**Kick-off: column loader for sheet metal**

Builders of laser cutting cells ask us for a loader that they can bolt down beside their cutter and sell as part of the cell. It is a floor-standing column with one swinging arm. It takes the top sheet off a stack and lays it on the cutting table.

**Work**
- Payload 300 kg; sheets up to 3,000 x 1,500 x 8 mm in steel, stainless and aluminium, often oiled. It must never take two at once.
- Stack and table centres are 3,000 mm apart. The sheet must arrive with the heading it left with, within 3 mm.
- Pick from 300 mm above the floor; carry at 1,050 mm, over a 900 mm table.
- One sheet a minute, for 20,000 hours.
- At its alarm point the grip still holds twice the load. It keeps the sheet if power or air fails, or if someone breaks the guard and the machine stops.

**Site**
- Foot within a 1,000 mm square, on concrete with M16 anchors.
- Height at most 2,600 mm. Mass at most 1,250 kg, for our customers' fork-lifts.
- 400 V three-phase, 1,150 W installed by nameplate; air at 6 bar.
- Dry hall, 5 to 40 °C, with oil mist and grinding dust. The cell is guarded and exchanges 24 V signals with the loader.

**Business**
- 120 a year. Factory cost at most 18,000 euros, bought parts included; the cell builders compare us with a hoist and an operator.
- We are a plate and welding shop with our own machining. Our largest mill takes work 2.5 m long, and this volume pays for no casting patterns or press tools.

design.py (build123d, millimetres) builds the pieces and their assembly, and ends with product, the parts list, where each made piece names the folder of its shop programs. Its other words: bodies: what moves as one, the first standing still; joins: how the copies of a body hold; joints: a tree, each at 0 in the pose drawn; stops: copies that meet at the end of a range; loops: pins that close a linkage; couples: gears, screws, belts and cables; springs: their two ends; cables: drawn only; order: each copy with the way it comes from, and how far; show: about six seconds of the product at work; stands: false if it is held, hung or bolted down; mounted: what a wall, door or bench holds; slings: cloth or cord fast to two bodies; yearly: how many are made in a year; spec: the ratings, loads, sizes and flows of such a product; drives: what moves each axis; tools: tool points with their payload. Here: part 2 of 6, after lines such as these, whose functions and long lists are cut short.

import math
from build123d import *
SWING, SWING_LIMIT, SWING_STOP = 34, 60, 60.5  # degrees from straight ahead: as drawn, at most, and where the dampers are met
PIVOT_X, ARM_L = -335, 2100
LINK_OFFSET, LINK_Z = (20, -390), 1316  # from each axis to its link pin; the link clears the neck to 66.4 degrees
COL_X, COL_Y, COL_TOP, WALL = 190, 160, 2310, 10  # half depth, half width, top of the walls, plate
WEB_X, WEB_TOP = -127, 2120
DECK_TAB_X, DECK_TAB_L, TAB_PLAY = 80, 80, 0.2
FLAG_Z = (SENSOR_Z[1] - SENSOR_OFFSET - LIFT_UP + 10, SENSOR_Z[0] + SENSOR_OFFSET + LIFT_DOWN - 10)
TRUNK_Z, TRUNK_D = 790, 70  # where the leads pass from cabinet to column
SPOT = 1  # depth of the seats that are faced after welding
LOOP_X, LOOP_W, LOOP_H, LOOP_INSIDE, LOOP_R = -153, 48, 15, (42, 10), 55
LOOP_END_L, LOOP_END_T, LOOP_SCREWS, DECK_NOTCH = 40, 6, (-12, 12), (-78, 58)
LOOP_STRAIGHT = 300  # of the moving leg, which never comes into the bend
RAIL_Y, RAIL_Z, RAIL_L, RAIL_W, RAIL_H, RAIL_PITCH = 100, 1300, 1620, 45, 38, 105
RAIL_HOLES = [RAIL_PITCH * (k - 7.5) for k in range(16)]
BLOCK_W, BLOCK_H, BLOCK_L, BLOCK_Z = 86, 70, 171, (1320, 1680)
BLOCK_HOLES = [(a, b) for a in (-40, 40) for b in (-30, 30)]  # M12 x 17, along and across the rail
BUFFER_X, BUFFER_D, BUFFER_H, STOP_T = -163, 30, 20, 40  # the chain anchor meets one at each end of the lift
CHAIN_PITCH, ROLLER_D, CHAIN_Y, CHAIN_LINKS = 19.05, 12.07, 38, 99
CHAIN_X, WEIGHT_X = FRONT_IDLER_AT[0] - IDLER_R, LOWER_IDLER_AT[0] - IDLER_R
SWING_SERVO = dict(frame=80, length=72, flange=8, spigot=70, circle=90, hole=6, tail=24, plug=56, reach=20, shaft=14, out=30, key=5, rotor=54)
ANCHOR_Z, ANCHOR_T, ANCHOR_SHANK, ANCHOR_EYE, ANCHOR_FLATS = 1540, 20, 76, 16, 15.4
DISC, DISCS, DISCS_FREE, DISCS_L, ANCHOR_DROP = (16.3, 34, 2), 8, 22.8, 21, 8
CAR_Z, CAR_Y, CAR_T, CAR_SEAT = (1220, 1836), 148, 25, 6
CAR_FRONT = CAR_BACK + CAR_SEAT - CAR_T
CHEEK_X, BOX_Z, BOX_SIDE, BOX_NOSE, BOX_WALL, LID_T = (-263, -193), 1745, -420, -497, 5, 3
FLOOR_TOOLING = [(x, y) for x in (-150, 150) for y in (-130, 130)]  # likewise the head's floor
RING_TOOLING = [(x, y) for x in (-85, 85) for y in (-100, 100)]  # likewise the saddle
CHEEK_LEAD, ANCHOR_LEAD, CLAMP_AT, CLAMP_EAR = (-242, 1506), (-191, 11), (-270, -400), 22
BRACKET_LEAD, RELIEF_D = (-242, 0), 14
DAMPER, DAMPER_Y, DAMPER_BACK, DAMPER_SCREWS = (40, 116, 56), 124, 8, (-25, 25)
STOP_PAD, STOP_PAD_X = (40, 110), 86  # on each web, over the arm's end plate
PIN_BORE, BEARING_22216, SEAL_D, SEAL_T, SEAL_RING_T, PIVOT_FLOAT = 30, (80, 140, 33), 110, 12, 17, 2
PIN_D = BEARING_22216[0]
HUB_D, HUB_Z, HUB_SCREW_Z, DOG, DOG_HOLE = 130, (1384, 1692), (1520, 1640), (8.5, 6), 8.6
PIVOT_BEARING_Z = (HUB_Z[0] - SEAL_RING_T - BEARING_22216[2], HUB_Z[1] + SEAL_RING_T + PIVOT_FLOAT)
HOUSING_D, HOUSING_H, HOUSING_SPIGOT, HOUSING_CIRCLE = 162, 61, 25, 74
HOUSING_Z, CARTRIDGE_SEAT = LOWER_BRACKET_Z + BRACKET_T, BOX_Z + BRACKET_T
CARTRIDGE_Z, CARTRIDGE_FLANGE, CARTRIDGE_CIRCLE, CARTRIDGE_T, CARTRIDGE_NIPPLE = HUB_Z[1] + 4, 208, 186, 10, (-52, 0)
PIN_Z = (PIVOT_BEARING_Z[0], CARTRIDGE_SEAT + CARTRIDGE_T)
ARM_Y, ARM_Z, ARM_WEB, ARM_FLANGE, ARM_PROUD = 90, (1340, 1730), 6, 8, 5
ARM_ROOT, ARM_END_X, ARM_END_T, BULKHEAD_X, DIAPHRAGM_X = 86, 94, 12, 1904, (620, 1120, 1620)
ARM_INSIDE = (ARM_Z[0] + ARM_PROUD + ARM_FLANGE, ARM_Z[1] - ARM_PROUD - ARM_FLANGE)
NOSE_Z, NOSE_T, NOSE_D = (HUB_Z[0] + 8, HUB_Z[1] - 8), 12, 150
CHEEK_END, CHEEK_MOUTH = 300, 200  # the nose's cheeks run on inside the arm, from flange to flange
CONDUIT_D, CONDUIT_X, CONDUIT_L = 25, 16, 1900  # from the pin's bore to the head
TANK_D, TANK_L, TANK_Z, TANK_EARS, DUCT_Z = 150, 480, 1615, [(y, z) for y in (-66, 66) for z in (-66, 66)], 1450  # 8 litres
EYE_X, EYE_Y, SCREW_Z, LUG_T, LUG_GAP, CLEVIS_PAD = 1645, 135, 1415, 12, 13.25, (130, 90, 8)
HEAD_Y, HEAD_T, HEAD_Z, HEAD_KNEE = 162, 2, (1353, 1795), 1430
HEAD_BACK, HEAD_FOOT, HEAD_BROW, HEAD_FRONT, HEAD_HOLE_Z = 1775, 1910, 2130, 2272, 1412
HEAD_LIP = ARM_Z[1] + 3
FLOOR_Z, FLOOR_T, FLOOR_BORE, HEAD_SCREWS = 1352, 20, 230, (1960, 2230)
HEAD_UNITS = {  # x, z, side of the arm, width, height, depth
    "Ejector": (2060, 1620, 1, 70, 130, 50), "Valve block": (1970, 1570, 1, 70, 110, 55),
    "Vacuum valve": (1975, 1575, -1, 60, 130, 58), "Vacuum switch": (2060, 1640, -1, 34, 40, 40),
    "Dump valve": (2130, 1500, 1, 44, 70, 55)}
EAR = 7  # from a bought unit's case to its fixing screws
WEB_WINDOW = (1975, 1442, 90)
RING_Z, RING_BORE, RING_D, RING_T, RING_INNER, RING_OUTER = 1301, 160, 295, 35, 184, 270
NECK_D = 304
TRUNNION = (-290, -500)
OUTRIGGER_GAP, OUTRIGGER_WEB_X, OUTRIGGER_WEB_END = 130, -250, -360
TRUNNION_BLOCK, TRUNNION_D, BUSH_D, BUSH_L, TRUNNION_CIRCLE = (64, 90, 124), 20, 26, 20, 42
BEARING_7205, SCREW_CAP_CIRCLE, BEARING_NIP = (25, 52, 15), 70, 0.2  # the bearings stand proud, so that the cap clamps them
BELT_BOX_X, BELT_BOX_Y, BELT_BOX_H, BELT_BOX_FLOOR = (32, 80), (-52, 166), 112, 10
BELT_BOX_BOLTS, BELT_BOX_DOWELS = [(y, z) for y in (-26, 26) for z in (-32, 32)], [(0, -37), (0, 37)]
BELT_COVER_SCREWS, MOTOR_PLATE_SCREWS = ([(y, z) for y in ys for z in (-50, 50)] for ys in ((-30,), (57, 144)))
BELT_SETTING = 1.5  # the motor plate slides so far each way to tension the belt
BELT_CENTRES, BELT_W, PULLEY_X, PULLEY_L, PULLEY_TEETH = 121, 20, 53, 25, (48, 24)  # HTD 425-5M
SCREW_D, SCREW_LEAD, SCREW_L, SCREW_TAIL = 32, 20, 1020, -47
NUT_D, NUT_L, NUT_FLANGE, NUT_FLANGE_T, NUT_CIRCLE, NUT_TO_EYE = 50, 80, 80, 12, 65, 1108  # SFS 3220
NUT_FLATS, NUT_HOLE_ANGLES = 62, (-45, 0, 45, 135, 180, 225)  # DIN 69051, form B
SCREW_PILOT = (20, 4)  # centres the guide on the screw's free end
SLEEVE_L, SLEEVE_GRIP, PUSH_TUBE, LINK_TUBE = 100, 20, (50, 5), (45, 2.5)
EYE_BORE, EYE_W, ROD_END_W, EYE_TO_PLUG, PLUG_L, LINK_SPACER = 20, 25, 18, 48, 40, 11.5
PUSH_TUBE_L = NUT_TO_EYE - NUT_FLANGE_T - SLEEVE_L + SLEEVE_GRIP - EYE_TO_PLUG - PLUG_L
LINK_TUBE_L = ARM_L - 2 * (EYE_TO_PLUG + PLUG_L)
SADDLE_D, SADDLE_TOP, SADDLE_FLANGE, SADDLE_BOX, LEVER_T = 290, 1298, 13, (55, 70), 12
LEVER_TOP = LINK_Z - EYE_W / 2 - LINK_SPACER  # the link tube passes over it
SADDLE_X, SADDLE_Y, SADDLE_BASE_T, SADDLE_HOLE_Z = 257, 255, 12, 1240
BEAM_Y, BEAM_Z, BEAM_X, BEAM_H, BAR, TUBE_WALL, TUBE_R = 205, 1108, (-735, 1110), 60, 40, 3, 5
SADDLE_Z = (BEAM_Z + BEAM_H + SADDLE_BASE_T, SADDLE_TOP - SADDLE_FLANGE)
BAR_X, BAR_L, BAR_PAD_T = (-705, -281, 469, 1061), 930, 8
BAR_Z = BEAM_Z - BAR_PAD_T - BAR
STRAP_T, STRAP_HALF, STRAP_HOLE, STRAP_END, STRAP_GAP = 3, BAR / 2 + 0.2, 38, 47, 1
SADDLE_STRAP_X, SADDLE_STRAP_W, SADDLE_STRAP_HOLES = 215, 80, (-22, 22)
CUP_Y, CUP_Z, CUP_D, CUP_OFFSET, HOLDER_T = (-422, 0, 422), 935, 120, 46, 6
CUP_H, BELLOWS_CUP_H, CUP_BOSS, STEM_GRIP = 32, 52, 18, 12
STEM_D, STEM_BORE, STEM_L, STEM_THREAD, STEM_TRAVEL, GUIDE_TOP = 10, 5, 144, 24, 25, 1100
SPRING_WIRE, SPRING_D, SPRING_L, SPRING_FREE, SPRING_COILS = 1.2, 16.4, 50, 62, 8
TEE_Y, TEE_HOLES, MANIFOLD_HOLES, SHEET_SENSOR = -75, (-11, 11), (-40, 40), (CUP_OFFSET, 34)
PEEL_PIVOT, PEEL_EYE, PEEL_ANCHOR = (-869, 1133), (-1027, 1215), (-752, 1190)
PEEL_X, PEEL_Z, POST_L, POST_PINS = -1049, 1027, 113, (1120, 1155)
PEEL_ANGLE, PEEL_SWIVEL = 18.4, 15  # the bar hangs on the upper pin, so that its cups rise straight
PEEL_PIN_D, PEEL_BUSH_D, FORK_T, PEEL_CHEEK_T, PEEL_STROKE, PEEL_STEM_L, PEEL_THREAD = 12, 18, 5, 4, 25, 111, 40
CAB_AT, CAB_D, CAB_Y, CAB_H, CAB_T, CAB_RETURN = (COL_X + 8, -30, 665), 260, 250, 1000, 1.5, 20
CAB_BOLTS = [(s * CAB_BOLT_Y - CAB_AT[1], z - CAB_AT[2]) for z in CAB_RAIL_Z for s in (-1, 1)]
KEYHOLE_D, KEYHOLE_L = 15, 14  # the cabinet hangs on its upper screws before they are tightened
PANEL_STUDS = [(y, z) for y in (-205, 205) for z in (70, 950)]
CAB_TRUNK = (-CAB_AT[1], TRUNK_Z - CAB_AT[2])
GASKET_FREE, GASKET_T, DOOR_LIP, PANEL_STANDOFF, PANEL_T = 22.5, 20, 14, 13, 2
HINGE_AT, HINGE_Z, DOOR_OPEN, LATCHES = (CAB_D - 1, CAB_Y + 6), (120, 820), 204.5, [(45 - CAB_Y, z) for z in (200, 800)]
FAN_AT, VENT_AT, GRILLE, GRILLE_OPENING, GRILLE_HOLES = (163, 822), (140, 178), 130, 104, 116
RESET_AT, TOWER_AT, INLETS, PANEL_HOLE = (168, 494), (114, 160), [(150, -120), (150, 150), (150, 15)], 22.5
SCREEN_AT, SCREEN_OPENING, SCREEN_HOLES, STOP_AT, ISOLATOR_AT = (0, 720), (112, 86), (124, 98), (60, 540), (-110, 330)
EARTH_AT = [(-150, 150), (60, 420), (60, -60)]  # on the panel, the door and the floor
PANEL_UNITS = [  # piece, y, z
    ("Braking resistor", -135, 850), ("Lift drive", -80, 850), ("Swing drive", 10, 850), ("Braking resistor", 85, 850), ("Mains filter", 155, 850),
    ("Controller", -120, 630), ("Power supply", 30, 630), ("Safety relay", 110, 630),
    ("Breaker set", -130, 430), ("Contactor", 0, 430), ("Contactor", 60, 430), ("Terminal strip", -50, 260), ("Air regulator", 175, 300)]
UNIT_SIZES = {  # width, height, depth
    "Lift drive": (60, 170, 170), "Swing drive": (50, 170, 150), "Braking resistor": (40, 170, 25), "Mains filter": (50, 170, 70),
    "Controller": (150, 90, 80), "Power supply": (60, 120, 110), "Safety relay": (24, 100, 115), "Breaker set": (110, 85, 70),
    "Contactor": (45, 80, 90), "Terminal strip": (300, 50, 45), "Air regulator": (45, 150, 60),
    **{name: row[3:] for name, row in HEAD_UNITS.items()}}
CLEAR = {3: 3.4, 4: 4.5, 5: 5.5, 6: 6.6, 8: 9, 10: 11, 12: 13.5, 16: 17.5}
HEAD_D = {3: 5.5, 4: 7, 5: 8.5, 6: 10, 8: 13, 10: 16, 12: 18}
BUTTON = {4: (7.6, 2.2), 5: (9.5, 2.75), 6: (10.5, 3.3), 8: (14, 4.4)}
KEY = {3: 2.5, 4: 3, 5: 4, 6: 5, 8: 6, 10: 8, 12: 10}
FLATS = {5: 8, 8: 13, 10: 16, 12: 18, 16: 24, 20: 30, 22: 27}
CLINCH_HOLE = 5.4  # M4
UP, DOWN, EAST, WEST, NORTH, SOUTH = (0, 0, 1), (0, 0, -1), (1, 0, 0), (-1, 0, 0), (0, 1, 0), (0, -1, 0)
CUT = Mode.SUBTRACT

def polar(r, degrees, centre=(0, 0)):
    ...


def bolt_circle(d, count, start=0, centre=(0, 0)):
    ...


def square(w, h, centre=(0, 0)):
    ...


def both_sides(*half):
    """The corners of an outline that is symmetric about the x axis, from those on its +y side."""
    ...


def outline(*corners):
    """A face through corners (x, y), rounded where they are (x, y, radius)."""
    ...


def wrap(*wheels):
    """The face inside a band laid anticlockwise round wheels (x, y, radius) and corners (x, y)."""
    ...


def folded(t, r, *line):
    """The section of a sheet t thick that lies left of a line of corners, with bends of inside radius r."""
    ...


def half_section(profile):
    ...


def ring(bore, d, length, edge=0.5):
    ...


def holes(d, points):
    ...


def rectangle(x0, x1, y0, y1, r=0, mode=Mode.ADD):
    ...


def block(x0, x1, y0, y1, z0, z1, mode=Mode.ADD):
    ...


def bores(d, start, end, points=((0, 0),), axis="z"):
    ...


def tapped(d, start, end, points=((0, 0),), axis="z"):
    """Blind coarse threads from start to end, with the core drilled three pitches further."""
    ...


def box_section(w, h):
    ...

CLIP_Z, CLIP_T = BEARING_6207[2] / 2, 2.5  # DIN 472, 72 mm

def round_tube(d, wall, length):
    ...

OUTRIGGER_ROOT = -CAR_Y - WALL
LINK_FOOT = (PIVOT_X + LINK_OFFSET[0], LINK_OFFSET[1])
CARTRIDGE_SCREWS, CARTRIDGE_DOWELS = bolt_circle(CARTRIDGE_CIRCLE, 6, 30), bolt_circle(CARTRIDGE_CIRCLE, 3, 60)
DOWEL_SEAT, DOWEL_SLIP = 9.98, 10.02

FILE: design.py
def make_bracket_rib():
    with BuildPart() as p:
        with BuildSketch():
            add(outline((-8, 0), (-170, 0), (-170, -10), (-10, -74), (0, -74), (0, -8)))
        extrude(amount=WALL)
    return p.part


def make_chain_anchor():
    half = CHAIN_Y + DISC[1] / 2 - 1
    with BuildPart() as p:
        with BuildSketch():
            add(outline(*both_sides((CAR_FRONT + CAR_T, half), (WEB_X - 7, half, 8))))
            holes(CLEAR[16], [(CHAIN_X, -CHAIN_Y), (CHAIN_X, CHAIN_Y)])
            holes(RELIEF_D, [(ANCHOR_LEAD[0], s * ANCHOR_LEAD[1]) for s in (-1, 1)])  # air hose and signal lead
        extrude(amount=ANCHOR_T)
    return p.part


def make_sensor_flag():
    half = (FLAG_Z[1] - FLAG_Z[0]) / 2
    with BuildPart() as p:
        with BuildSketch():
            add(outline(*both_sides((0, half), (25, half, 3))))
        extrude(amount=5)
    return p.part


def make_cheek_rib():
    # carries the outrigger's moment from the cheek into the carriage plate
    with BuildPart() as p:
        with BuildSketch():
            add(outline((0, 5), (0, 42), (-5, 42), (CHEEK_X[0] - CAR_FRONT, 6), (CHEEK_X[0] - CAR_FRONT, 0), (-5, 0)))
        extrude(amount=WALL)
    return p.part


def outrigger_flange(*lobe):
    add(wrap((CHEEK_X[1] - 7, OUTRIGGER_ROOT), (CHEEK_X[0], OUTRIGGER_ROOT), (-295, OUTRIGGER_ROOT - 40), *lobe, (*TRUNNION, 36)))
    holes(TRUNNION_D, [TRUNNION])
    holes(6, bolt_circle(TRUNNION_CIRCLE, 3, 90, TRUNNION))


def make_outrigger_top():
    with BuildPart() as p:
        with BuildSketch():
            outrigger_flange()
            holes(5, [(CLAMP_AT[0] - CLAMP_EAR, CLAMP_AT[1])])
        extrude(amount=WALL)
    return p.part


def make_outrigger_bottom():
    with BuildPart() as p:
        with BuildSketch():
            outrigger_flange((*LINK_FOOT, 26))
            holes(EYE_BORE, [LINK_FOOT])
        extrude(amount=WALL)
    return p.part


def make_outrigger_web():
    with BuildPart() as p:
        with BuildSketch():
            rectangle(OUTRIGGER_WEB_END, OUTRIGGER_ROOT, -OUTRIGGER_GAP / 2, OUTRIGGER_GAP / 2)
            holes(30, [(OUTRIGGER_WEB_END + 30, z) for z in (-41, 0, 41)])
        extrude(amount=WALL)
    return p.part


# ---------------------------------------------------------------- swing pivot

HOUSING_SEAT, PIVOT_SEAT = PIVOT_BEARING_Z[0] - HOUSING_Z, BEARING_22216[1] - 0.03  # the load wanders round the outer rings, so they are pressed in
NIPPLE_Z = HOUSING_SEAT + BEARING_22216[2] / 2
CARTRIDGE_L, CARTRIDGE_ROOF = CARTRIDGE_SEAT - CARTRIDGE_Z, PIVOT_BEARING_Z[1] + BEARING_22216[2] - CARTRIDGE_SEAT
PIVOT_PIN = ring(PIN_BORE, PIN_D - 0.03, PIN_Z[1] - PIN_Z[0], 2)
LOWER_HOUSING = [(0, -18), (HOUSING_SPIGOT + 0.04, -18, 1), (HOUSING_SPIGOT + 0.04, 0), (HOUSING_D, 0, 1), (HOUSING_D, HOUSING_H, 1),
                 (PIVOT_SEAT, HOUSING_H, 1), (PIVOT_SEAT, HOUSING_SEAT), (128, HOUSING_SEAT), (128, HOUSING_SEAT - 2), (0, HOUSING_SEAT - 2)]
UPPER_HOUSING = [(PIVOT_SEAT, -CARTRIDGE_L, 1), (HOUSING_D, -CARTRIDGE_L, 1), (HOUSING_D, 0), (CARTRIDGE_FLANGE, 0, 0.5),
                 (CARTRIDGE_FLANGE, CARTRIDGE_T, 0.5), (PIN_D + 0.5, CARTRIDGE_T, 0.5), (PIN_D + 0.5, CARTRIDGE_ROOF + 3, 1), (128, CARTRIDGE_ROOF + 3),
                 (128, CARTRIDGE_ROOF), (PIVOT_SEAT, CARTRIDGE_ROOF)]
SEAL_RING = [(PIN_D + 0.05, 0, 1), (94, 0), (94, 2), (SEAL_D, 2, 1), (SEAL_D, SEAL_RING_T, 1), (PIN_D + 0.05, SEAL_RING_T, 1)]
ARM_HUB = ring(PIN_D, HUB_D, HUB_Z[1] - HUB_Z[0], 1)


def make_pivot_pin():
    with BuildPart() as p:
        revolve(half_section(PIVOT_PIN), Axis.Z)
        bores(CONDUIT_D, 0, PIN_D, [(0, DUCT_Z - PIN_Z[0])], "x")
        bores(DOG_HOLE, PIN_D / 2 - DOG[1], PIN_D, [(0, z - PIN_Z[0]) for z in HUB_SCREW_Z], "y")
        with Locations(*[(0, PIN_D / 2 - DOG[1] - 0.15 * DOG_HOLE, z - PIN_Z[0]) for z in HUB_SCREW_Z]):
            Cone(DOG_HOLE / 2, 0, 0.3 * DOG_HOLE, rotation=(90, 0, 0), mode=CUT)
    return p.part


def make_lower_housing():
    with BuildPart() as p:
        revolve(half_section(LOWER_HOUSING), Axis.Z)
        bores(10, 0, HOUSING_SEAT, bolt_circle(HOUSING_CIRCLE, 4))
        bores(6, 0, -HOUSING_D, [(0, NIPPLE_Z)], "y")
    return p.part


def make_upper_housing():
    with BuildPart() as p:
        revolve(half_section(UPPER_HOUSING), Axis.Z)
        bores(CLEAR[8], 0, CARTRIDGE_T, CARTRIDGE_SCREWS)
        bores(DOWEL_SLIP, 0, CARTRIDGE_T, CARTRIDGE_DOWELS)
        bores(6, 0, CARTRIDGE_T, [CARTRIDGE_NIPPLE])
        bores(5, CARTRIDGE_ROOF, 0, [CARTRIDGE_NIPPLE])
    return p.part


def make_seal_ring():
    with BuildPart() as p:
        revolve(half_section(SEAL_RING), Axis.Z)
    return p.part


# ---------------------------------------------------------------- arm and head

ARM_BAY = ARM_Y - ARM_WEB
FLOOR_TOP = FLOOR_Z + FLOOR_T
NECK_H = FLOOR_Z + SPOT - RING_Z - RING_T
NECK_RING = [(232, 0), (RING_D + 0.05, 0), (RING_D + 0.05, 3 - RING_T, 1), (NECK_D, 3 - RING_T, 1), (NECK_D, NECK_H, 0.5), (FLOOR_BORE - 0.1, NECK_H),
             (FLOOR_BORE - 0.1, NECK_H + 4, 1), (214, NECK_H + 4, 1), (214, 3, 1), (232, 3)]


def ears(name):
    """The two fixing screws of a bought unit, about its middle."""
    return [(0, s * (UNIT_SIZES[name][1] / 2 + EAR)) for s in (-1, 1)]


def make_arm_hub():
    with BuildPart() as p:
        revolve(half_section(ARM_HUB), Axis.Z)
        bores(CONDUIT_D, 0, HUB_D, [(0, DUCT_Z - HUB_Z[0])], "x")
        bores(12, 0, HUB_D, [(0, z - HUB_Z[0]) for z in HUB_SCREW_Z], "y")
    return p.part


def make_nose_plate():
    with BuildPart() as p:
        with BuildSketch():
            add(wrap((ARM_END_X, -NOSE_D / 2), (ARM_END_X, NOSE_D / 2), (0, 0, NOSE_D / 2)))
            Circle((HUB_D + TAB_PLAY) / 2, mode=CUT)
        extrude(amount=NOSE_T)
    return p.part


NOSE_CHEEK_X = math.ceil(math.sqrt((HUB_D / 2) ** 2 - (HUB_D / 2 - WALL) ** 2))
NOSE_CHEEK_Y, NOSE_CHEEK_Z = (HUB_D - WALL) / 2, (NOSE_Z[0] + NOSE_T, NOSE_Z[1] - NOSE_T)


def make_nose_cheek():
    (low, high), inside = ARM_INSIDE, ARM_END_X + ARM_END_T
    with BuildPart() as p:
        with BuildSketch():
            add(outline((inside, low), (CHEEK_END, low), (CHEEK_END, low + 20), (CHEEK_MOUTH, (low + high) / 2, 100), (CHEEK_END, high - 20),
                        (CHEEK_END, high), (inside, high)))
            rectangle(NOSE_CHEEK_X, inside, *NOSE_CHEEK_Z)
        extrude(amount=WALL)
    return p.part


STOP_MITRE = 90 - SWING_STOP  # so that the pad lies flat on its damper
STOP_PAD_T = round((CAR_FRONT - DAMPER[2] - PIVOT_X) / math.cos(math.radians(STOP_MITRE)) + STOP_PAD_X * math.tan(math.radians(STOP_MITRE)) - ARM_Y, 1)


def make_stop_pad():
    half, rise = STOP_PAD[0] / 2, STOP_PAD[0] / 2 * math.tan(math.radians(STOP_MITRE))
    with BuildPart() as p:
        with BuildSketch():
            add(outline((0, -half), (STOP_PAD_T - rise, -half), (STOP_PAD_T + rise, half), (0, half)))
        extrude(amount=STOP_PAD[1] / 2, both=True)
    return p.part


def arm_web(side):
    with BuildPart() as p:
        with BuildSketch():
            add(outline((ARM_ROOT, ARM_Z[0]), (HEAD_FOOT, ARM_Z[0]), (HEAD_FOOT, FLOOR_TOP), (HEAD_FRONT - 22, FLOOR_TOP),
                        (HEAD_FRONT - 22, HEAD_KNEE), (HEAD_BROW, ARM_Z[1], 10),
                        (ARM_ROOT + 12, ARM_Z[1]), (ARM_ROOT, ARM_Z[1] - 12)))
            holes(WEB_WINDOW[2], [WEB_WINDOW[:2]])
            holes(5, [(row[0], row[1] + z) for name, row in HEAD_UNITS.items() if row[2] == side for _, z in ears(name)])
        extrude(amount=ARM_WEB)
    return p.part


def make_near_web():
    return arm_web(1)


def make_far_web():
    return arm_web(-1)


def make_arm_flange():
    with BuildPart() as p:
        with BuildSketch():
            rectangle(ARM_END_X, HEAD_FOOT, -ARM_BAY, ARM_BAY)
        extrude(amount=ARM_FLANGE)
    return p.part


def make_arm_end():
    with BuildPart() as p:
        with BuildSketch():
            rectangle(-ARM_BAY, ARM_BAY, *ARM_INSIDE)
            with Locations(*[(s * NOSE_CHEEK_Y, sum(NOSE_CHEEK_Z) / 2) for s in (-1, 1)]):
                Rectangle(WALL + TAB_PLAY, NOSE_CHEEK_Z[1] - NOSE_CHEEK_Z[0] + TAB_PLAY, mode=CUT)
            holes(CONDUIT_D + 2, [(0, DUCT_Z)])
        extrude(amount=ARM_END_T)
    return p.part


def diaphragm(duct):
    rectangle(-ARM_BAY, ARM_BAY, *ARM_INSIDE)
    holes(TANK_D + 1, [(0, TANK_Z)])
    holes(duct, [(0, DUCT_Z)])


def make_arm_diaphragm():
    with BuildPart() as p:
        with BuildSketch():
            diaphragm(CONDUIT_D + 2)
        extrude(amount=ARM_WEB)
    return p.part


def make_arm_bulkhead():
    with BuildPart() as p:
        with BuildSketch():
            diaphragm(CONDUIT_D)
            holes(6, [(y, TANK_Z + z) for y, z in TANK_EARS])
        extrude(amount=ARM_WEB)
    return p.part


def make_head_floor():
    half = HEAD_Y - HEAD_T
    with BuildPart() as p:
        with BuildSketch():
            rectangle(HEAD_FOOT - ARM_L, HEAD_FRONT - HEAD_T - 1 - ARM_L, -half, half)
            Circle(FLOOR_BORE / 2, mode=CUT)
            holes(CLEAR[10], bolt_circle(RING_OUTER, 12) + FLOOR_TOOLING)
        extrude(amount=FLOOR_T)
        bores(NECK_D + 2, 0, SPOT)
        for s in (-1, 1):
            tapped(5, s * half, s * (half - 10), [(x - ARM_L, FLOOR_T / 2) for x in HEAD_SCREWS], "y")
    return p.part


def make_neck_ring():
    with BuildPart() as p:
        revolve(half_section(NECK_RING), Axis.Z)
        bores(10, 0, NECK_H, bolt_circle(RING_OUTER, 24))  # for the head's floor and for the bearing, in turn
    return p.part


def make_clevis_pad():
    with BuildPart() as p:
        with BuildSketch():
            RectangleRounded(*CLEVIS_PAD[:2], 5)
        extrude(amount=CLEVIS_PAD[2])
    return p.part


def make_clevis_lug():
    foot = ARM_Y + CLEVIS_PAD[2] - EYE_Y
    with BuildPart() as p:
        with BuildSketch():
            add(wrap((-50, foot), (50, foot), (50, foot + 6), (0, 0, 26), (-50, foot + 6)))
            Circle(EYE_BORE / 2, mode=CUT)
        extrude(amount=LUG_T)
    return p.part


HEAD_LINE = [(HEAD_FRONT, HEAD_Z[0]), (HEAD_FRONT, HEAD_KNEE), (HEAD_BROW, HEAD_Z[1]), (HEAD_BACK, HEAD_Z[1]), (HEAD_BACK, HEAD_LIP)]
HEAD_HEEL = (HEAD_FOOT - 3, HEAD_Z[0])


def make_head_shell():
    with BuildPart() as p:
        with BuildSketch(Plane.XZ):
            add(folded(HEAD_T, HEAD_T, *HEAD_LINE))
        extrude(amount=HEAD_Y - HEAD_T, both=True)
        bores(16, HEAD_FRONT - 5, HEAD_FRONT, [(0, HEAD_HOLE_Z)], "x")  # lets the ejector's air out
    return p.part


def make_head_side():
    with BuildPart() as p:
        with BuildSketch():
            add(outline(HEAD_LINE[0], *[(*c, 2 * HEAD_T) for c in HEAD_LINE[1:4]], HEAD_LINE[4], HEAD_HEEL))
            holes(CLEAR[5], [(x, FLOOR_Z + FLOOR_T / 2) for x in HEAD_SCREWS])
        extrude(amount=HEAD_T)
    return p.part


def make_head_strip():
    with BuildPart() as p:
        with BuildSketch():
            rectangle(1, math.floor(math.dist(HEAD_LINE[4], HEAD_HEEL)), 0, HEAD_Y - HEAD_T - ARM_Y - 2)
        extrude(amount=HEAD_T)
    return p.part


# ---------------------------------------------------------------- swing drive and link

BLOCK_X, BLOCK_HALF = TRUNNION_BLOCK[0] / 2, TRUNNION_BLOCK[2] / 2
BEARING_BACK = -BLOCK_X - BEARING_NIP
BEARING_FACE = BEARING_BACK + 2 * BEARING_7205[2]
NUT_HOLES = [polar(NUT_CIRCLE / 2, angle) for angle in NUT_HOLE_ANGLES]
BUSH_FLANGE = OUTRIGGER_GAP / 2 - BLOCK_HALF - 0.4
TRUNNION_BUSH = [(TRUNNION_D, -BUSH_L, 0.5), (BUSH_D + 0.06, -BUSH_L, 0.5), (BUSH_D + 0.06, 0), (40, 0), (40, BUSH_FLANGE, 0.5),
                 (TRUNNION_D, BUSH_FLANGE, 0.5)]
# The journal is smaller than the seat, because the bush closes by 0.05 as it is pressed in.
TRUNNION_PIN = [(0, -32), (TRUNNION_D - 0.1, -32, 1), (TRUNNION_D - 0.1, -WALL - 1), (TRUNNION_D - 0.04, -WALL), (TRUNNION_D - 0.04, 0), (56, 0, 0.5),
                (56, 6, 1), (0, 6)]
SCREW_CAP = [(45, 0, 0.5), (84, 0, 0.5), (84, 8, 1), (56, 8), (56, 23, 2), (0, 23), (0, 18), (45, 18)]
PULLEY_SPACER = ring(BEARING_7205[0] + 0.1, 33, PULLEY_X - BEARING_FACE)
NUT_SLEEVE = [(NUT_D + 0.1, 0, 0.5), (NUT_FLANGE, 0, 0.5), (NUT_FLANGE, 16, 1), (56, 16), (56, SLEEVE_L, 0.5), (NUT_D + 0.1, SLEEVE_L, 0.5)]
PLUG_THREAD = 36
TUBE_PLUG = [(18.5, -8, 0.5), (39.7, -8, 1), (39.7, 0), (LINK_TUBE[0], 0), (LINK_TUBE[0], 8, 2), (32, 8), (32, PLUG_L, 1), (20, PLUG_L),
             (20, PLUG_L - PLUG_THREAD), (18.5, PLUG_L - PLUG_THREAD)]
EYE_PIN_FLATS, EYE_PIN_SHANK, CLEVIS_PIN_SHANK = 24, 45, 2 * (LUG_GAP + LUG_T) + 0.5  # the clevis pin's nut seats on its shoulder
UNDERCUT = (13, 5)  # DIN 76 B, for M16
EYE_PIN, CLEVIS_PIN = ([(0, -length), (16, -length, 1.5), (16, -shank - UNDERCUT[1]), (UNDERCUT[0], -shank - UNDERCUT[1]), (UNDERCUT[0], -shank),
                        (EYE_BORE - 0.03, -shank, 0.5), (EYE_BORE - 0.03, 0), (29, 0, 0.5), (29, 7, 1), (0, 7)]
                       for shank, length in ((EYE_PIN_SHANK, 75), (CLEVIS_PIN_SHANK, 77)))
GUIDE_D, GUIDE_L = PUSH_TUBE[0] - 2 * PUSH_TUBE[1] - 0.5, 12  # steadies the screw's free end in the push tube
SCREW_GUIDE = [(SCREW_PILOT[0], 0, 0.5), (GUIDE_D, 0, 1.5), (GUIDE_D, GUIDE_L, 1.5), (CLEAR[8], GUIDE_L),
               (CLEAR[8], SCREW_PILOT[1]), (SCREW_PILOT[0], SCREW_PILOT[1])]
EYE_SPACER = ring(EYE_BORE + 0.2, 27, LINK_SPACER, 0.3)
BELT_POCKET = (BELT_BOX_Y[0] + 8, BELT_BOX_Y[1] - 8, 12 - BELT_BOX_H / 2, BELT_BOX_H / 2 - 12, 22)
BELT_BOX_L = BELT_BOX_X[1] - BELT_BOX_X[0]


def make_screw_housing():
    with BuildPart() as p:
        Box(*TRUNNION_BLOCK)
        bores(BEARING_7205[1], -BLOCK_X, BEARING_FACE, axis="x")
        bores(44, BEARING_FACE, BLOCK_X, axis="x")
        for s in (-1, 1):
            bores(BUSH_D, s * BLOCK_HALF, s * (BLOCK_HALF - BUSH_L - 2))
        tapped(6, -BLOCK_X, 12 - BLOCK_X, bolt_circle(SCREW_CAP_CIRCLE, 4, 45), "x")
        tapped(8, BLOCK_X, BLOCK_X - 14, BELT_BOX_BOLTS, "x")
        bores(5.98, BLOCK_X, BLOCK_X - 10, BELT_BOX_DOWELS, "x")
    return p.part


def make_trunnion_bush():
    with BuildPart() as p:
        revolve(half_section(TRUNNION_BUSH), Axis.Z)
    return p.part


def make_trunnion_pin():
    with BuildPart() as p:
        revolve(half_section(TRUNNION_PIN), Axis.Z)
        bores(CLEAR[6], 0, 6, bolt_circle(TRUNNION_CIRCLE, 3))
    return p.part


def make_screw_cap():
    with BuildPart() as p:
        revolve(half_section(SCREW_CAP), Axis.Z)
        bores(CLEAR[6], 0, 8, bolt_circle(SCREW_CAP_CIRCLE, 4, 45))
    return p.part


def make_pulley_spacer():
    with BuildPart() as p:
        revolve(half_section(PULLEY_SPACER), Axis.Z)
    return p.part


def make_belt_housing():
    with BuildPart() as p:
        with BuildSketch():
            rectangle(*BELT_BOX_Y, -BELT_BOX_H / 2, BELT_BOX_H / 2, 6)
            Circle(18, mode=CUT)
            holes(CLEAR[8], BELT_BOX_BOLTS)
            holes(6.02, BELT_BOX_DOWELS)
        extrude(amount=BELT_BOX_L)
        with BuildSketch(Plane.XY.offset(BELT_BOX_FLOOR)):
            rectangle(*BELT_POCKET)
        extrude(amount=BELT_BOX_L, mode=CUT)
        tapped(5, BELT_BOX_L, BELT_BOX_L - 12, BELT_COVER_SCREWS + MOTOR_PLATE_SCREWS)
    return p.part


def belt_lid(end, split, half):
    """Motor plate and belt cover part at the screw, so that both lift off and the belt comes away over the push tube."""
    add(outline(*both_sides((split, half), (end, half, 6))))
    Circle(SCREW_D / 2 + 1 + BELT_SETTING, mode=CUT)


def make_motor_plate():
    with BuildPart() as p:
        with BuildSketch():
            belt_lid(BELT_BOX_Y[1] + 2, 1, BLOCK_HALF)
            holes(SWING_SERVO["spigot"] + 0.05, [(BELT_CENTRES, 0)])
            holes(5, bolt_circle(SWING_SERVO["circle"], 4, 45, (BELT_CENTRES, 0)))
            with Locations(*MOTOR_PLATE_SCREWS):
                SlotCenterToCenter(2 * BELT_SETTING, CLEAR[5], mode=CUT)
        extrude(amount=WALL, dir=UP)
    return p.part


def make_belt_cover():
    with BuildPart() as p:
        with BuildSketch():
            belt_lid(BELT_BOX_Y[0], -1, BELT_BOX_H / 2)
            holes(CLEAR[5], BELT_COVER_SCREWS)
        extrude(amount=WALL, dir=UP)
    return p.part


def make_screw_guide():
    with BuildPart() as p:
        revolve(half_section(SCREW_GUIDE), Axis.Z)
    return p.part


def make_nut_sleeve():
    with BuildPart() as p:
        revolve(half_section(NUT_SLEEVE), Axis.Z)
        bores(8, 0, 16, NUT_HOLES)
    return p.part


def make_push_tube():
    return round_tube(*PUSH_TUBE, PUSH_TUBE_L)


def make_link_tube():
    return round_tube(*LINK_TUBE, LINK_TUBE_L)


def make_tube_plug():
    with BuildPart() as p:
        revolve(half_section(TUBE_PLUG), Axis.Z)
    return p.part


def shoulder_pin(profile):
    with BuildPart() as p:
        revolve(half_section(profile), Axis.Z)
        for s in (-1, 1):
            block(-15, 15, s * EYE_PIN_FLATS / 2, s * 15, 2, 7, CUT)
    return p.part


def make_eye_pin():
    return shoulder_pin(EYE_PIN)


def make_clevis_pin():
    return shoulder_pin(CLEVIS_PIN)


def make_eye_washer():
    # keeps the push tube's rod end, and so the ball nut, from turning with the screw
    with BuildPart() as p:
        with BuildSketch():
            Circle(21.5)
            Circle(15.25, mode=CUT)
        extrude(amount=4)
    return p.part


def make_eye_spacer():
    with BuildPart() as p:
        revolve(half_section(EYE_SPACER), Axis.Z)
    return p.part


# ---------------------------------------------------------------- saddle and frame

SADDLE_H = SADDLE_Z[1] - SADDLE_Z[0]
RING_SEAT = RING_Z - SADDLE_Z[1]
SADDLE_RING = [(136, 0, 1), (SADDLE_D, 0, 1), (SADDLE_D, SADDLE_FLANGE, 1), (216, SADDLE_FLANGE), (216, RING_SEAT, 0.5),
               (RING_BORE - 0.05, RING_SEAT), (RING_BORE - 0.05, RING_SEAT + 5, 1), (136, RING_SEAT + 5, 1)]

SADDLE_SCREWS = [(s * SADDLE_STRAP_X + x, t * BEAM_Y + u * STRAP_HOLE) for s in (-1, 1) for t in (-1, 1) for x in SADDLE_STRAP_HOLES for u in (-1, 1)]
STRAP_TOP = BAR_Z + STRAP_GAP + STRAP_T
STEM_Z = CUP_Z + CUP_H + CUP_BOSS - STEM_GRIP
SPRING_Z = STEM_Z + STEM_GRIP + 5
GUIDE_NUT_END, GUIDE_TAIL, GUIDE_NECK, GUIDE_FLATS = SPRING_Z + SPRING_L - STRAP_TOP, SPRING_Z + STEM_TRAVEL - STRAP_TOP, GUIDE_TOP - STRAP_TOP, 24
STEM_GUIDE = [(STEM_D + 0.2, GUIDE_TAIL, 0.3), (13.2, GUIDE_TAIL, 0.3), (13.2, GUIDE_NUT_END), (20, GUIDE_NUT_END, 1), (20, 0), (27, 0, 0.5),
              (27, 8, 1), (14, 8), (14, GUIDE_NECK, 0.3), (STEM_D + 0.2, GUIDE_NECK, 0.3)]
CUP_STEM, PEEL_STEM = ([(STEM_BORE, 0), (STEM_D, 0, 0.7), (STEM_D, length, 0.7), (STEM_BORE, length)] for length in (STEM_L, PEEL_STEM_L))
FORK_Y = BAR / 2 - TUBE_WALL
PEEL_BUSH = ring(PEEL_PIN_D, PEEL_BUSH_D + 0.05, BAR - 0.4)
CHEEK_OUT = BAR / 2 + 0.3 + PEEL_CHEEK_T
LEVER_GRIP, FORK_GRIP, E_CLIP = 2 * CHEEK_OUT + 0.3, 2 * FORK_Y + 0.6, (9, 18.5, 1.1)


def clevis_pin(grip):
    d, groove = PEEL_PIN_D - 0.1, -grip - E_CLIP[2] - 0.05
    return [(0, groove - 3), (d, groove - 3, 0.8), (d, groove), (E_CLIP[0], groove), (E_CLIP[0], -grip), (d, -grip), (d, 0), (19, 0), (19, 4, 1),
            (0, 4)]


LEVER_PIN, FORK_PIN = clevis_pin(LEVER_GRIP), clevis_pin(FORK_GRIP)


def make_saddle_ring():
    with BuildPart() as p:
        revolve(half_section(SADDLE_RING), Axis.Z)
        bores(10, 0, RING_SEAT, bolt_circle(RING_INNER, 12, 15))
        bores(CLEAR[8], 0, SADDLE_FLANGE, RING_TOOLING)
    return p.part


def make_saddle_base():
    ear = SADDLE_STRAP_X - SADDLE_STRAP_W / 2 - 2
    quarter = [(SADDLE_STRAP_X, 115, 10), (SADDLE_X, 150, 10), (SADDLE_X, SADDLE_Y, 10), (ear, SADDLE_Y, 10), (ear - 45, BEAM_Y + 10, 10)]
    with BuildPart() as p:
        with BuildSketch():
            add(outline(*both_sides(*quarter, *[(-x, y, r) for x, y, r in reversed(quarter)])))
            holes(8, SADDLE_SCREWS)
            holes(5, [(0, y) for y in MANIFOLD_HOLES])
        extrude(amount=SADDLE_BASE_T)
    return p.part


def make_saddle_web():
    with BuildPart() as p:
        with BuildSketch():
            add(outline((-205, 0), (205, 0), (205, 6), (135, SADDLE_H), (-135, SADDLE_H), (-205, 6)))
            holes(50, [(s * 111, SADDLE_HOLE_Z - SADDLE_Z[0]) for s in (-1, 1)])
        extrude(amount=WALL)
    return p.part


def make_saddle_wall():
    with BuildPart() as p:
        with BuildSketch():
            rectangle(-SADDLE_BOX[1], SADDLE_BOX[1], 0, SADDLE_H)
            rectangle(-50, 50, 12, 62, 15, CUT)  # hoses
        extrude(amount=WALL)
    return p.part


def make_saddle_rib():
    with BuildPart() as p:
        with BuildSketch():
            add(outline((0, 8), (8, 0), (120, 0), (120, 6), (50, SADDLE_H), (0, SADDLE_H)))
            holes(32, [(34, SADDLE_HOLE_Z - SADDLE_Z[0])])
        extrude(amount=WALL)
    return p.part


def make_wrist_lever():
    with BuildPart() as p:
        with BuildSketch():
            add(wrap((*LINK_OFFSET, 27), (58, -120), (-58, -120)))
            Circle(SADDLE_D / 2, mode=CUT)
            holes(EYE_BORE, [LINK_OFFSET])
        extrude(amount=LEVER_T)
    return p.part


def make_lever_rib():
    root, rim, under = SADDLE_BOX[1] + WALL, SADDLE_D / 2 - 2, LEVER_TOP - LEVER_T - SADDLE_Z[1]
    with BuildPart() as p:
        with BuildSketch():
            add(outline((-root, 0), (-rim, 0), (-rim, under), (LINK_OFFSET[1] + 50, under), (LINK_OFFSET[1] + 50, under - 12), (-root, -48)))
        extrude(amount=WALL)
    return p.part


def make_beam():
    with BuildPart() as p:
        with BuildSketch(Plane.YZ):
            box_section(BAR, BEAM_H)
        extrude(amount=BEAM_X[1] - BEAM_X[0])
    return p.part


def make_crossbar():
    with BuildPart() as p:
        with BuildSketch(Plane.XZ):
            box_section(BAR, BAR)
        extrude(amount=BAR_L / 2, both=True)
        bores(3, 0, BAR / 2, [(x, TEE_Y) for x in TEE_HOLES])
    return p.part


def make_peel_bar():
    with BuildPart() as p:
        with BuildSketch(Plane.XZ):
            box_section(BAR, BAR)
        extrude(amount=BAR_L / 2, both=True)
        bores(3, 0, BAR / 2, [(x, TEE_Y) for x in TEE_HOLES])
        bores(STEM_D + 0.5, -BAR / 2, BAR / 2, [(0, y) for y in CUP_Y])
    return p.part


def make_peel_post():
    with BuildPart() as p:
        with BuildSketch():
            box_section(BAR, BAR)
        extrude(amount=POST_L)
        bores(PEEL_PIN_D, -BAR / 2, BAR / 2, [(0, z - PEEL_Z - BAR) for z in POST_PINS], "y")
    return p.part


def make_crossbar_pad():
    with BuildPart() as p:
        with BuildSketch():
            RectangleRounded(BAR - 2 * TUBE_R, 2 * STRAP_END, 2)
            holes(6, [(0, -STRAP_HOLE), (0, STRAP_HOLE)])
        extrude(amount=BAR_PAD_T)
    return p.part


def hat(height, far=STRAP_END):
    """A strap over a tube that stands on y = 0; its feet stay clear, so that the screws pull it down on the tube."""
    half, foot = STRAP_HALF, STRAP_GAP
    return folded(STRAP_T, STRAP_T, (-STRAP_END, foot), (-half, foot), (-half, height), (half, height), (half, foot), (far, foot))


def make_saddle_strap():
    with BuildPart() as p:
        with BuildSketch(Plane.XZ):
            add(hat(BEAM_H))
        extrude(amount=SADDLE_STRAP_W / 2, both=True)
        bores(CLEAR[8], 0, 10, [(s * STRAP_HOLE, y) for s in (-1, 1) for y in SADDLE_STRAP_HOLES])
    return p.part


def make_beam_strap():
    with BuildPart() as p:
        with BuildSketch(Plane.XZ):
            add(hat(BEAM_H))
        extrude(amount=BAR / 2, both=True)
        bores(CLEAR[6], 0, 10, [(-STRAP_HOLE, 0), (STRAP_HOLE, 0)])
    return p.part


def make_cup_strap():
    with BuildPart() as p:
        with BuildSketch(Plane.XZ):
            add(hat(BAR, CUP_OFFSET + 19))
        extrude(amount=BAR / 2, both=True)
        bores(CLEAR[6], 0, 10, [(-STRAP_HOLE, 0)])
        bores(20.5, 0, 10, [(CUP_OFFSET, 0)])
    return p.part


def cup_holder():
    rectangle(-STRAP_END, CUP_OFFSET + 19, -BAR / 2, BAR / 2, 3)
    holes(6, [(-STRAP_HOLE, 0)])
    holes(20.5, [(CUP_OFFSET, 0)])


def make_cup_holder():
    with BuildPart() as p:
        with BuildSketch():
            cup_holder()
        extrude(amount=HOLDER_T)
    return p.part


def make_sensor_holder():
    with BuildPart() as p:
        with BuildSketch():
            cup_holder()
            rectangle(CUP_OFFSET - 13, CUP_OFFSET + 13, 14, SHEET_SENSOR[1] + 13, 3)
            holes(12.5, [SHEET_SENSOR])
        extrude(amount=HOLDER_T)
    return p.part


def make_stem_guide():
    with BuildPart() as p:
        revolve(half_section(STEM_GUIDE), Axis.Z)
        for s in (-1, 1):
            block(s * GUIDE_FLATS / 2, s * 15, -15, 15, 2, 8, CUT)
    return p.part


def make_cup_stem():
    with BuildPart() as p:
        revolve(half_section(CUP_STEM), Axis.Z)
    return p.part


def make_peel_stem():
    with BuildPart() as p:
        revolve(half_section(PEEL_STEM), Axis.Z)
    return p.part


def make_stem_spring():
    return round_tube(SPRING_D, SPRING_WIRE, SPRING_L)


def make_peel_fork():
    mouth, low, high = BEAM_X[0], BEAM_Z + 7, BEAM_Z + BEAM_H - 7
    with BuildPart() as p:
        with BuildSketch():
            add(wrap((mouth + 40, low), (mouth + 40, high), (mouth - 2, high), (*PEEL_ANCHOR, 15), (mouth - 38, high - 3), (mouth - 70, high - 11),
                     (*PEEL_PIVOT, 18)))
            holes(PEEL_BUSH_D, [PEEL_PIVOT])
            holes(PEEL_PIN_D, [PEEL_ANCHOR])
        extrude(amount=FORK_T)
    return p.part


def make_beam_stopper():
    # closes the beam's mouth between the forks
    with BuildPart() as p:
        with BuildSketch():
            Rectangle(2 * (FORK_Y - FORK_T), BEAM_H - 2 * TUBE_WALL - 1)
        extrude(amount=FORK_T)
    return p.part


def make_peel_cheek():
    hanger = (PEEL_X, POST_PINS[1])
    with BuildPart() as p:
        with BuildSketch():
            add(wrap((*PEEL_PIVOT, 16), (-905, 1150), (*PEEL_EYE, 14), (PEEL_X - 12, 1178, 5), (PEEL_X - 12, 1110, 5), (PEEL_X + 45, 1116)))
            holes(PEEL_PIN_D, [PEEL_PIVOT, PEEL_EYE, hanger])
            add(wrap(*[(*polar(POST_PINS[1] - POST_PINS[0], angle - 90, hanger), 6.5) for angle in (0.9, PEEL_SWIVEL - 0.9)]), mode=CUT)
        extrude(amount=PEEL_CHEEK_T)
    return p.part


def make_peel_bush():
    with BuildPart() as p:
        revolve(half_section(PEEL_BUSH), Axis.Z)
    return p.part


def make_lever_pin():
    with BuildPart() as p:
        revolve(half_section(LEVER_PIN), Axis.Z)
    return p.part


def make_fork_pin():
    with BuildPart() as p:
        revolve(half_section(FORK_PIN), Axis.Z)
    return p.part


# ---------------------------------------------------------------- cabinet

PANEL_SPACER = (16, 3, PANEL_STANDOFF)
DOOR_X = CAB_D + GASKET_T
UNIT_SCREWS = [(y, z + dz) for name, y, z in PANEL_UNITS for _, dz in ears(name)]


def make_cabinet_shell():
    with BuildPart() as p:
        with BuildSketch():
            add(folded(CAB_T, CAB_T, *both_sides((CAB_D, CAB_Y - CAB_RETURN), (CAB_D, CAB_Y), (0, CAB_Y))))
        extrude(amount=CAB_H)
        bores(CLEAR[8], 0, CAB_T, CAB_BOLTS, "x")
        for y, z in CAB_BOLTS[2:]:
            block(0, CAB_T, y - CLEAR[8] / 2, y + CLEAR[8] / 2, z - KEYHOLE_L, z, CUT)
            bores(KEYHOLE_D, 0, CAB_T, [(y, z - KEYHOLE_L)], "x")
        bores(TRUNK_D + 2, 0, CAB_T, [CAB_TRUNK], "x")
        for s, (x, z) in ((-1, FAN_AT), (1, VENT_AT)):
            block(x - GRILLE_OPENING / 2, x + GRILLE_OPENING / 2, s * (CAB_Y - 5), s * CAB_Y, z - GRILLE_OPENING / 2, z + GRILLE_OPENING / 2, CUT)
            bores(CLEAR[4], s * (CAB_Y - 5), s * CAB_Y, square(GRILLE_HOLES, GRILLE_HOLES, (x, z)), "y")
        bores(PANEL_HOLE, 5 - CAB_Y, -CAB_Y, [RESET_AT], "y")
    return p.part


def cabinet_end(*openings):
    half = CAB_Y - CAB_T
    with BuildPart() as p:
        with BuildSketch(Plane.XZ):
            add(folded(CAB_T, CAB_T, (CAB_T, 0), (CAB_D, 0), (CAB_D, CAB_RETURN)))
        extrude(amount=CAB_Y - CAB_RETURN - 0.5, both=True)
        with BuildSketch():
            add(outline(*both_sides((CAB_T, half, 2), (CAB_D - 5, half))))
        extrude(amount=CAB_T)
        for d, points in openings:
            bores(d, 0, CAB_T, points)
    return p.part


def make_cabinet_floor():
    return cabinet_end((PANEL_HOLE, INLETS), (5, EARTH_AT[2:]))


def make_cabinet_roof():
    return cabinet_end((PANEL_HOLE, [(TOWER_AT[0], -TOWER_AT[1])]))


def make_cabinet_door():
    with BuildPart() as p:
        for plane, half, length in ((Plane.XZ, CAB_Y, CAB_H / 2), (Plane.YZ, CAB_H / 2, CAB_Y)):
            with BuildSketch(plane):
                add(folded(CAB_T, CAB_T, (half, -DOOR_LIP), (half, CAB_T), (-half, CAB_T), (-half, -DOOR_LIP)))
            extrude(amount=length - 2 * CAB_T - 1, both=True)
        with BuildSketch():
            with Locations((SCREEN_AT[0], SCREEN_AT[1] - CAB_H / 2)):
                Rectangle(*SCREEN_OPENING)
        extrude(amount=CAB_T, mode=CUT)
        for d, points in ((PANEL_HOLE, [STOP_AT, ISOLATOR_AT, *LATCHES]), (CLEAR[4], square(*SCREEN_HOLES, SCREEN_AT)), (5, EARTH_AT[1:2])):
            bores(d, 0, CAB_T, [(y, z - CAB_H / 2) for y, z in points])
    return p.part


def make_mounting_panel():
    with BuildPart() as p:
        with BuildSketch():
            rectangle(25 - CAB_Y, CAB_Y - 25, 25, CAB_H - 25, 5)
            holes(CLEAR[8], PANEL_STUDS)
            holes(TRUNK_D + 2, [CAB_TRUNK])
            holes(5, EARTH_AT[:1])
            holes(CLINCH_HOLE, UNIT_SCREWS)
        extrude(amount=PANEL_T)
    return p.part


def make_panel_spacer():
    return round_tube(*PANEL_SPACER)


# ---------------------------------------------------------------- bought parts

def turned(profile):
    with BuildPart() as p:
        revolve(half_section(profile), Axis.Z)
    return p.part


def hexagon(flats, z0, z1, mode=Mode.ADD):
    extrude(Plane.XY.offset(z0) * outline(*bolt_circle(flats / math.cos(math.pi / 6), 6)), z1 - z0, dir=UP, mode=mode)


def make_cap_screw(d, length):
    with BuildPart() as p:
        revolve(half_section([(0, -length), (d, -length, 0.5), (d, 0), (HEAD_D[d], 0), (HEAD_D[d], d, d / 10), (0, d)]), Axis.Z)
        hexagon(KEY[d], 0.45 * d, d, CUT)
    return p.part


def make_button_screw(d, length):
    head, high = BUTTON[d]
    with BuildPart() as p:
        revolve(half_section([(0, -length), (d, -length, 0.5), (d, 0), (head, 0), (head, 0.15 * high), (0.8 * head, 0.65 * high), (0.5 * head, high),
                              (0, high)]), Axis.Z)
        hexagon(KEY[d] - 1, 0.3 * high, high, CUT)
    return p.part


def make_set_screw(d, length):
    with BuildPart() as p:
        revolve(half_section([(0, -length), (d, -length, d / 6), (d, 0), (0, 0)]), Axis.Z)
        hexagon(d / 2, -d / 2, 0, CUT)
    return p.part


DOG_SCREW_L = 30


def make_dog_screw():
    with BuildPart() as p:
        revolve(half_section([(0, -DOG_SCREW_L), (DOG[0], -DOG_SCREW_L, 0.3), (DOG[0], DOG[1] + 0.25 - DOG_SCREW_L), (12, DOG[1] + 2 - DOG_SCREW_L),
                              (12, 0), (0, 0)]), Axis.Z)
        hexagon(6, -8, 0, CUT)
    return p.part


def make_nut(d, high):
    with BuildPart() as p:
        hexagon(FLATS[d], 0, high)
        bores(d, 0, high)
    return p.part


LOCK_NUT_H = 14.8


def make_lock_nut():
    with BuildPart() as p:
        hexagon(FLATS[16], 0, LOCK_NUT_H)
        revolve(half_section([(16, LOCK_NUT_H), (22.6, LOCK_NUT_H), (22.6, 19.6, 1.7), (16, 19.6)]), Axis.Z)
        bores(16, 0, LOCK_NUT_H)
    return p.part


def make_washer():
    return round_tube(30, 6.5, 3)


TIE_L = 410


def make_tie_rod():
    return turned([(0, -TIE_L), (16, -TIE_L, 1), (16, 0, 1), (0, 0)])


def make_dowel(d, length):
    return turned([(0, 0), (d, 0, d / 10), (d, length, d / 10), (0, length)])


WELD_STUD_L = 25


def make_weld_stud():
    return turned([(0, 0), (9, 0), (9, 1), (8, 1), (8, WELD_STUD_L, 0.6), (0, WELD_STUD_L)])


def make_disc_springs():
    # as the empty arm squeezes them
    (bore, d, t), pitch = DISC, DISCS_L / DISCS
    outside = [corner for k in range(DISCS // 2) for corner in ((bore, 2 * k * pitch), (bore + 1, 2 * k * pitch), (d, (2 * k + 1) * pitch - t),
                                                                (d, (2 * k + 1) * pitch + t), (bore + 1, (2 * k + 2) * pitch))[2 * bool(k):]]
    inside = [corner for k in range(DISCS // 2) for corner in ((bore, 2 * k * pitch + t), (d - 1, (2 * k + 1) * pitch), (bore, (2 * k + 2) * pitch - t))]
    return turned([*outside, (bore, DISCS_L), *reversed(inside)])


def make_clinch_nut():
    return turned([(4, -0.9), (CLINCH_HOLE, -0.9), (CLINCH_HOLE, 0), (7.9, 0), (7.9, 2), (4, 2)])


def make_grease_nipple():
    with BuildPart() as p:
        revolve(half_section([(2, -6.5), (6, -6.5, 0.5), (6, 0), (6, 3), (4.5, 4), (4.5, 5), (6.5, 7), (4, 9.5), (2, 9.5)]), Axis.Z)
        hexagon(7, 0, 3)
    return p.part


def make_e_clip():
    with BuildPart() as p:
        with BuildSketch():
            Circle(E_CLIP[1] / 2)
            Circle(E_CLIP[0] / 2, mode=CUT)
            rectangle(0, 10, -3.8, 3.8, mode=CUT)
        extrude(amount=E_CLIP[2])
    return p.part


def make_circlip():
    with BuildPart() as p:
        with BuildSketch():
            Circle(37.5)
            Circle(32.5, mode=CUT)
            rectangle(0, 40, -7, 7, mode=CUT)
        extrude(amount=CLIP_T)
    return p.part


def make_key(w, h, length):
    with BuildPart() as p:
        with BuildSketch():
            SlotOverall(length, w)
        extrude(amount=h)
    return p.part


def raceway(size, play=0):
    """Where the inner ring, which carries the row of balls, meets the outer ring with its seals."""
    bore, d, width = size
    shoulder, ball = bore + 0.32 * (d - bore) + play, 0.25 * width + play / 2
    return [(shoulder, width / 2 - ball), (d - 9 + play, width / 2 - ball), (d - 9 + play, width / 2 + ball), (shoulder, width / 2 + ball)]


def make_inner_ring(size):
    way = raceway(size)
    return turned([(size[0], 0, 0.3), (way[0][0], 0), *way, (way[0][0], size[2]), (size[0], size[2], 0.3)])


def make_outer_ring(size):
    way, (_, d, width) = raceway(size, 0.06), size
    return turned([(way[0][0], 0.5), (d - 9, 0.5), (d - 9, 0), (d, 0, 0.5), (d, width, 0.5), (d - 9, width), (d - 9, width - 0.5),
                   (way[0][0], width - 0.5), *reversed(way)])


def roller_way(play):
    return [(122 + play, 1), (127 + play, 11), (127 + play, BEARING_22216[2] - 11), (122 + play, BEARING_22216[2] - 1)]


def make_pivot_inner():
    # with its rollers and cage
    bore, _, width = BEARING_22216
    return turned([(bore, 0, 1), (95, 0), (95, 1), *roller_way(0), (95, width - 1), (95, width), (bore, width, 1)])


def make_pivot_outer():
    (_, d, width), way = BEARING_22216, roller_way(0.1)
    return turned([(way[0][0], 0), (d, 0, 1), (d, width, 1), (way[0][0], width), *reversed(way)])


def make_lip_seal():
    d = BEARING_22216[1]
    return turned([(d - 5, 0), (d, 0, 0.5), (d, SEAL_T), (SEAL_D + 4, SEAL_T), (SEAL_D, 5), (SEAL_D, 4), (SEAL_D + 7, 4), (SEAL_D + 9, SEAL_T - 2.5),
                   (d - 5, SEAL_T - 2.5)])


def rail_section(play=0):
    half = [(RAIL_W / 2, 0), (RAIL_W / 2, 12), (17, 17), (17, 22), (RAIL_W / 2, 27), (RAIL_W / 2, 33), (18, RAIL_H + play)]
    return outline(*[(y + play, z) for y, z in half], *[(-y - play, z) for y, z in reversed(half)])


def make_rail():
    with BuildPart() as p:
        extrude(Plane.YZ * rail_section(), RAIL_L / 2, both=True)
        bores(14, 0, RAIL_H, [(x, 0) for x in RAIL_HOLES])
        bores(20, RAIL_H - 17, RAIL_H, [(x, 0) for x in RAIL_HOLES])
    return p.part


def make_runner_block():
    with BuildPart() as p:
        block(-64, 64, -BLOCK_W / 2, BLOCK_W / 2, 9.5, BLOCK_H)
        block(-BLOCK_L / 2, BLOCK_L / 2, 1 - BLOCK_W / 2, BLOCK_W / 2 - 1, 10.5, BLOCK_H - 10)
        extrude(Plane.YZ * rail_section(0.05), BLOCK_L, both=True, mode=CUT)
        bores(12, BLOCK_H - 17, BLOCK_H, BLOCK_HOLES)
    return p.part


def make_buffer():
    return turned([(0, -12), (8, -12, 0.5), (8, 0), (BUFFER_D, 0), (BUFFER_D, BUFFER_H, 2), (0, BUFFER_H)])


def make_damper():
    w, h, t = DAMPER
    with BuildPart() as p:
        with BuildSketch():
            RectangleRounded(w, h, 3)
            holes(CLEAR[8], [(0, y) for y in DAMPER_SCREWS])
        extrude(amount=t)
        chamfer(p.faces().sort_by(Axis.Z)[-1].outer_wire().edges(), 1.5)
        bores(15, DAMPER_BACK, t, [(0, y) for y in DAMPER_SCREWS])
    return p.part


def chain_channel(length):
    """An end link of the energy chain, tapped from +y, and the links below it."""
    with BuildPart() as p:
        block(-LOOP_W / 2, LOOP_W / 2, -LOOP_H / 2, LOOP_H / 2, -length, 0)
        block(-LOOP_W / 2, LOOP_W / 2, 0, LOOP_H / 2 + LOOP_END_T, -LOOP_END_L, 0)
        with BuildSketch():
            Rectangle(*LOOP_INSIDE)
        extrude(amount=-length, mode=CUT)
        bores(5, 0, LOOP_H, [(x, -LOOP_END_L / 2) for x in LOOP_SCREWS], "y")
    return p.part


def make_end_link():
    return chain_channel(LOOP_END_L)


def make_energy_chain():
    return chain_channel(LOOP_STRAIGHT)
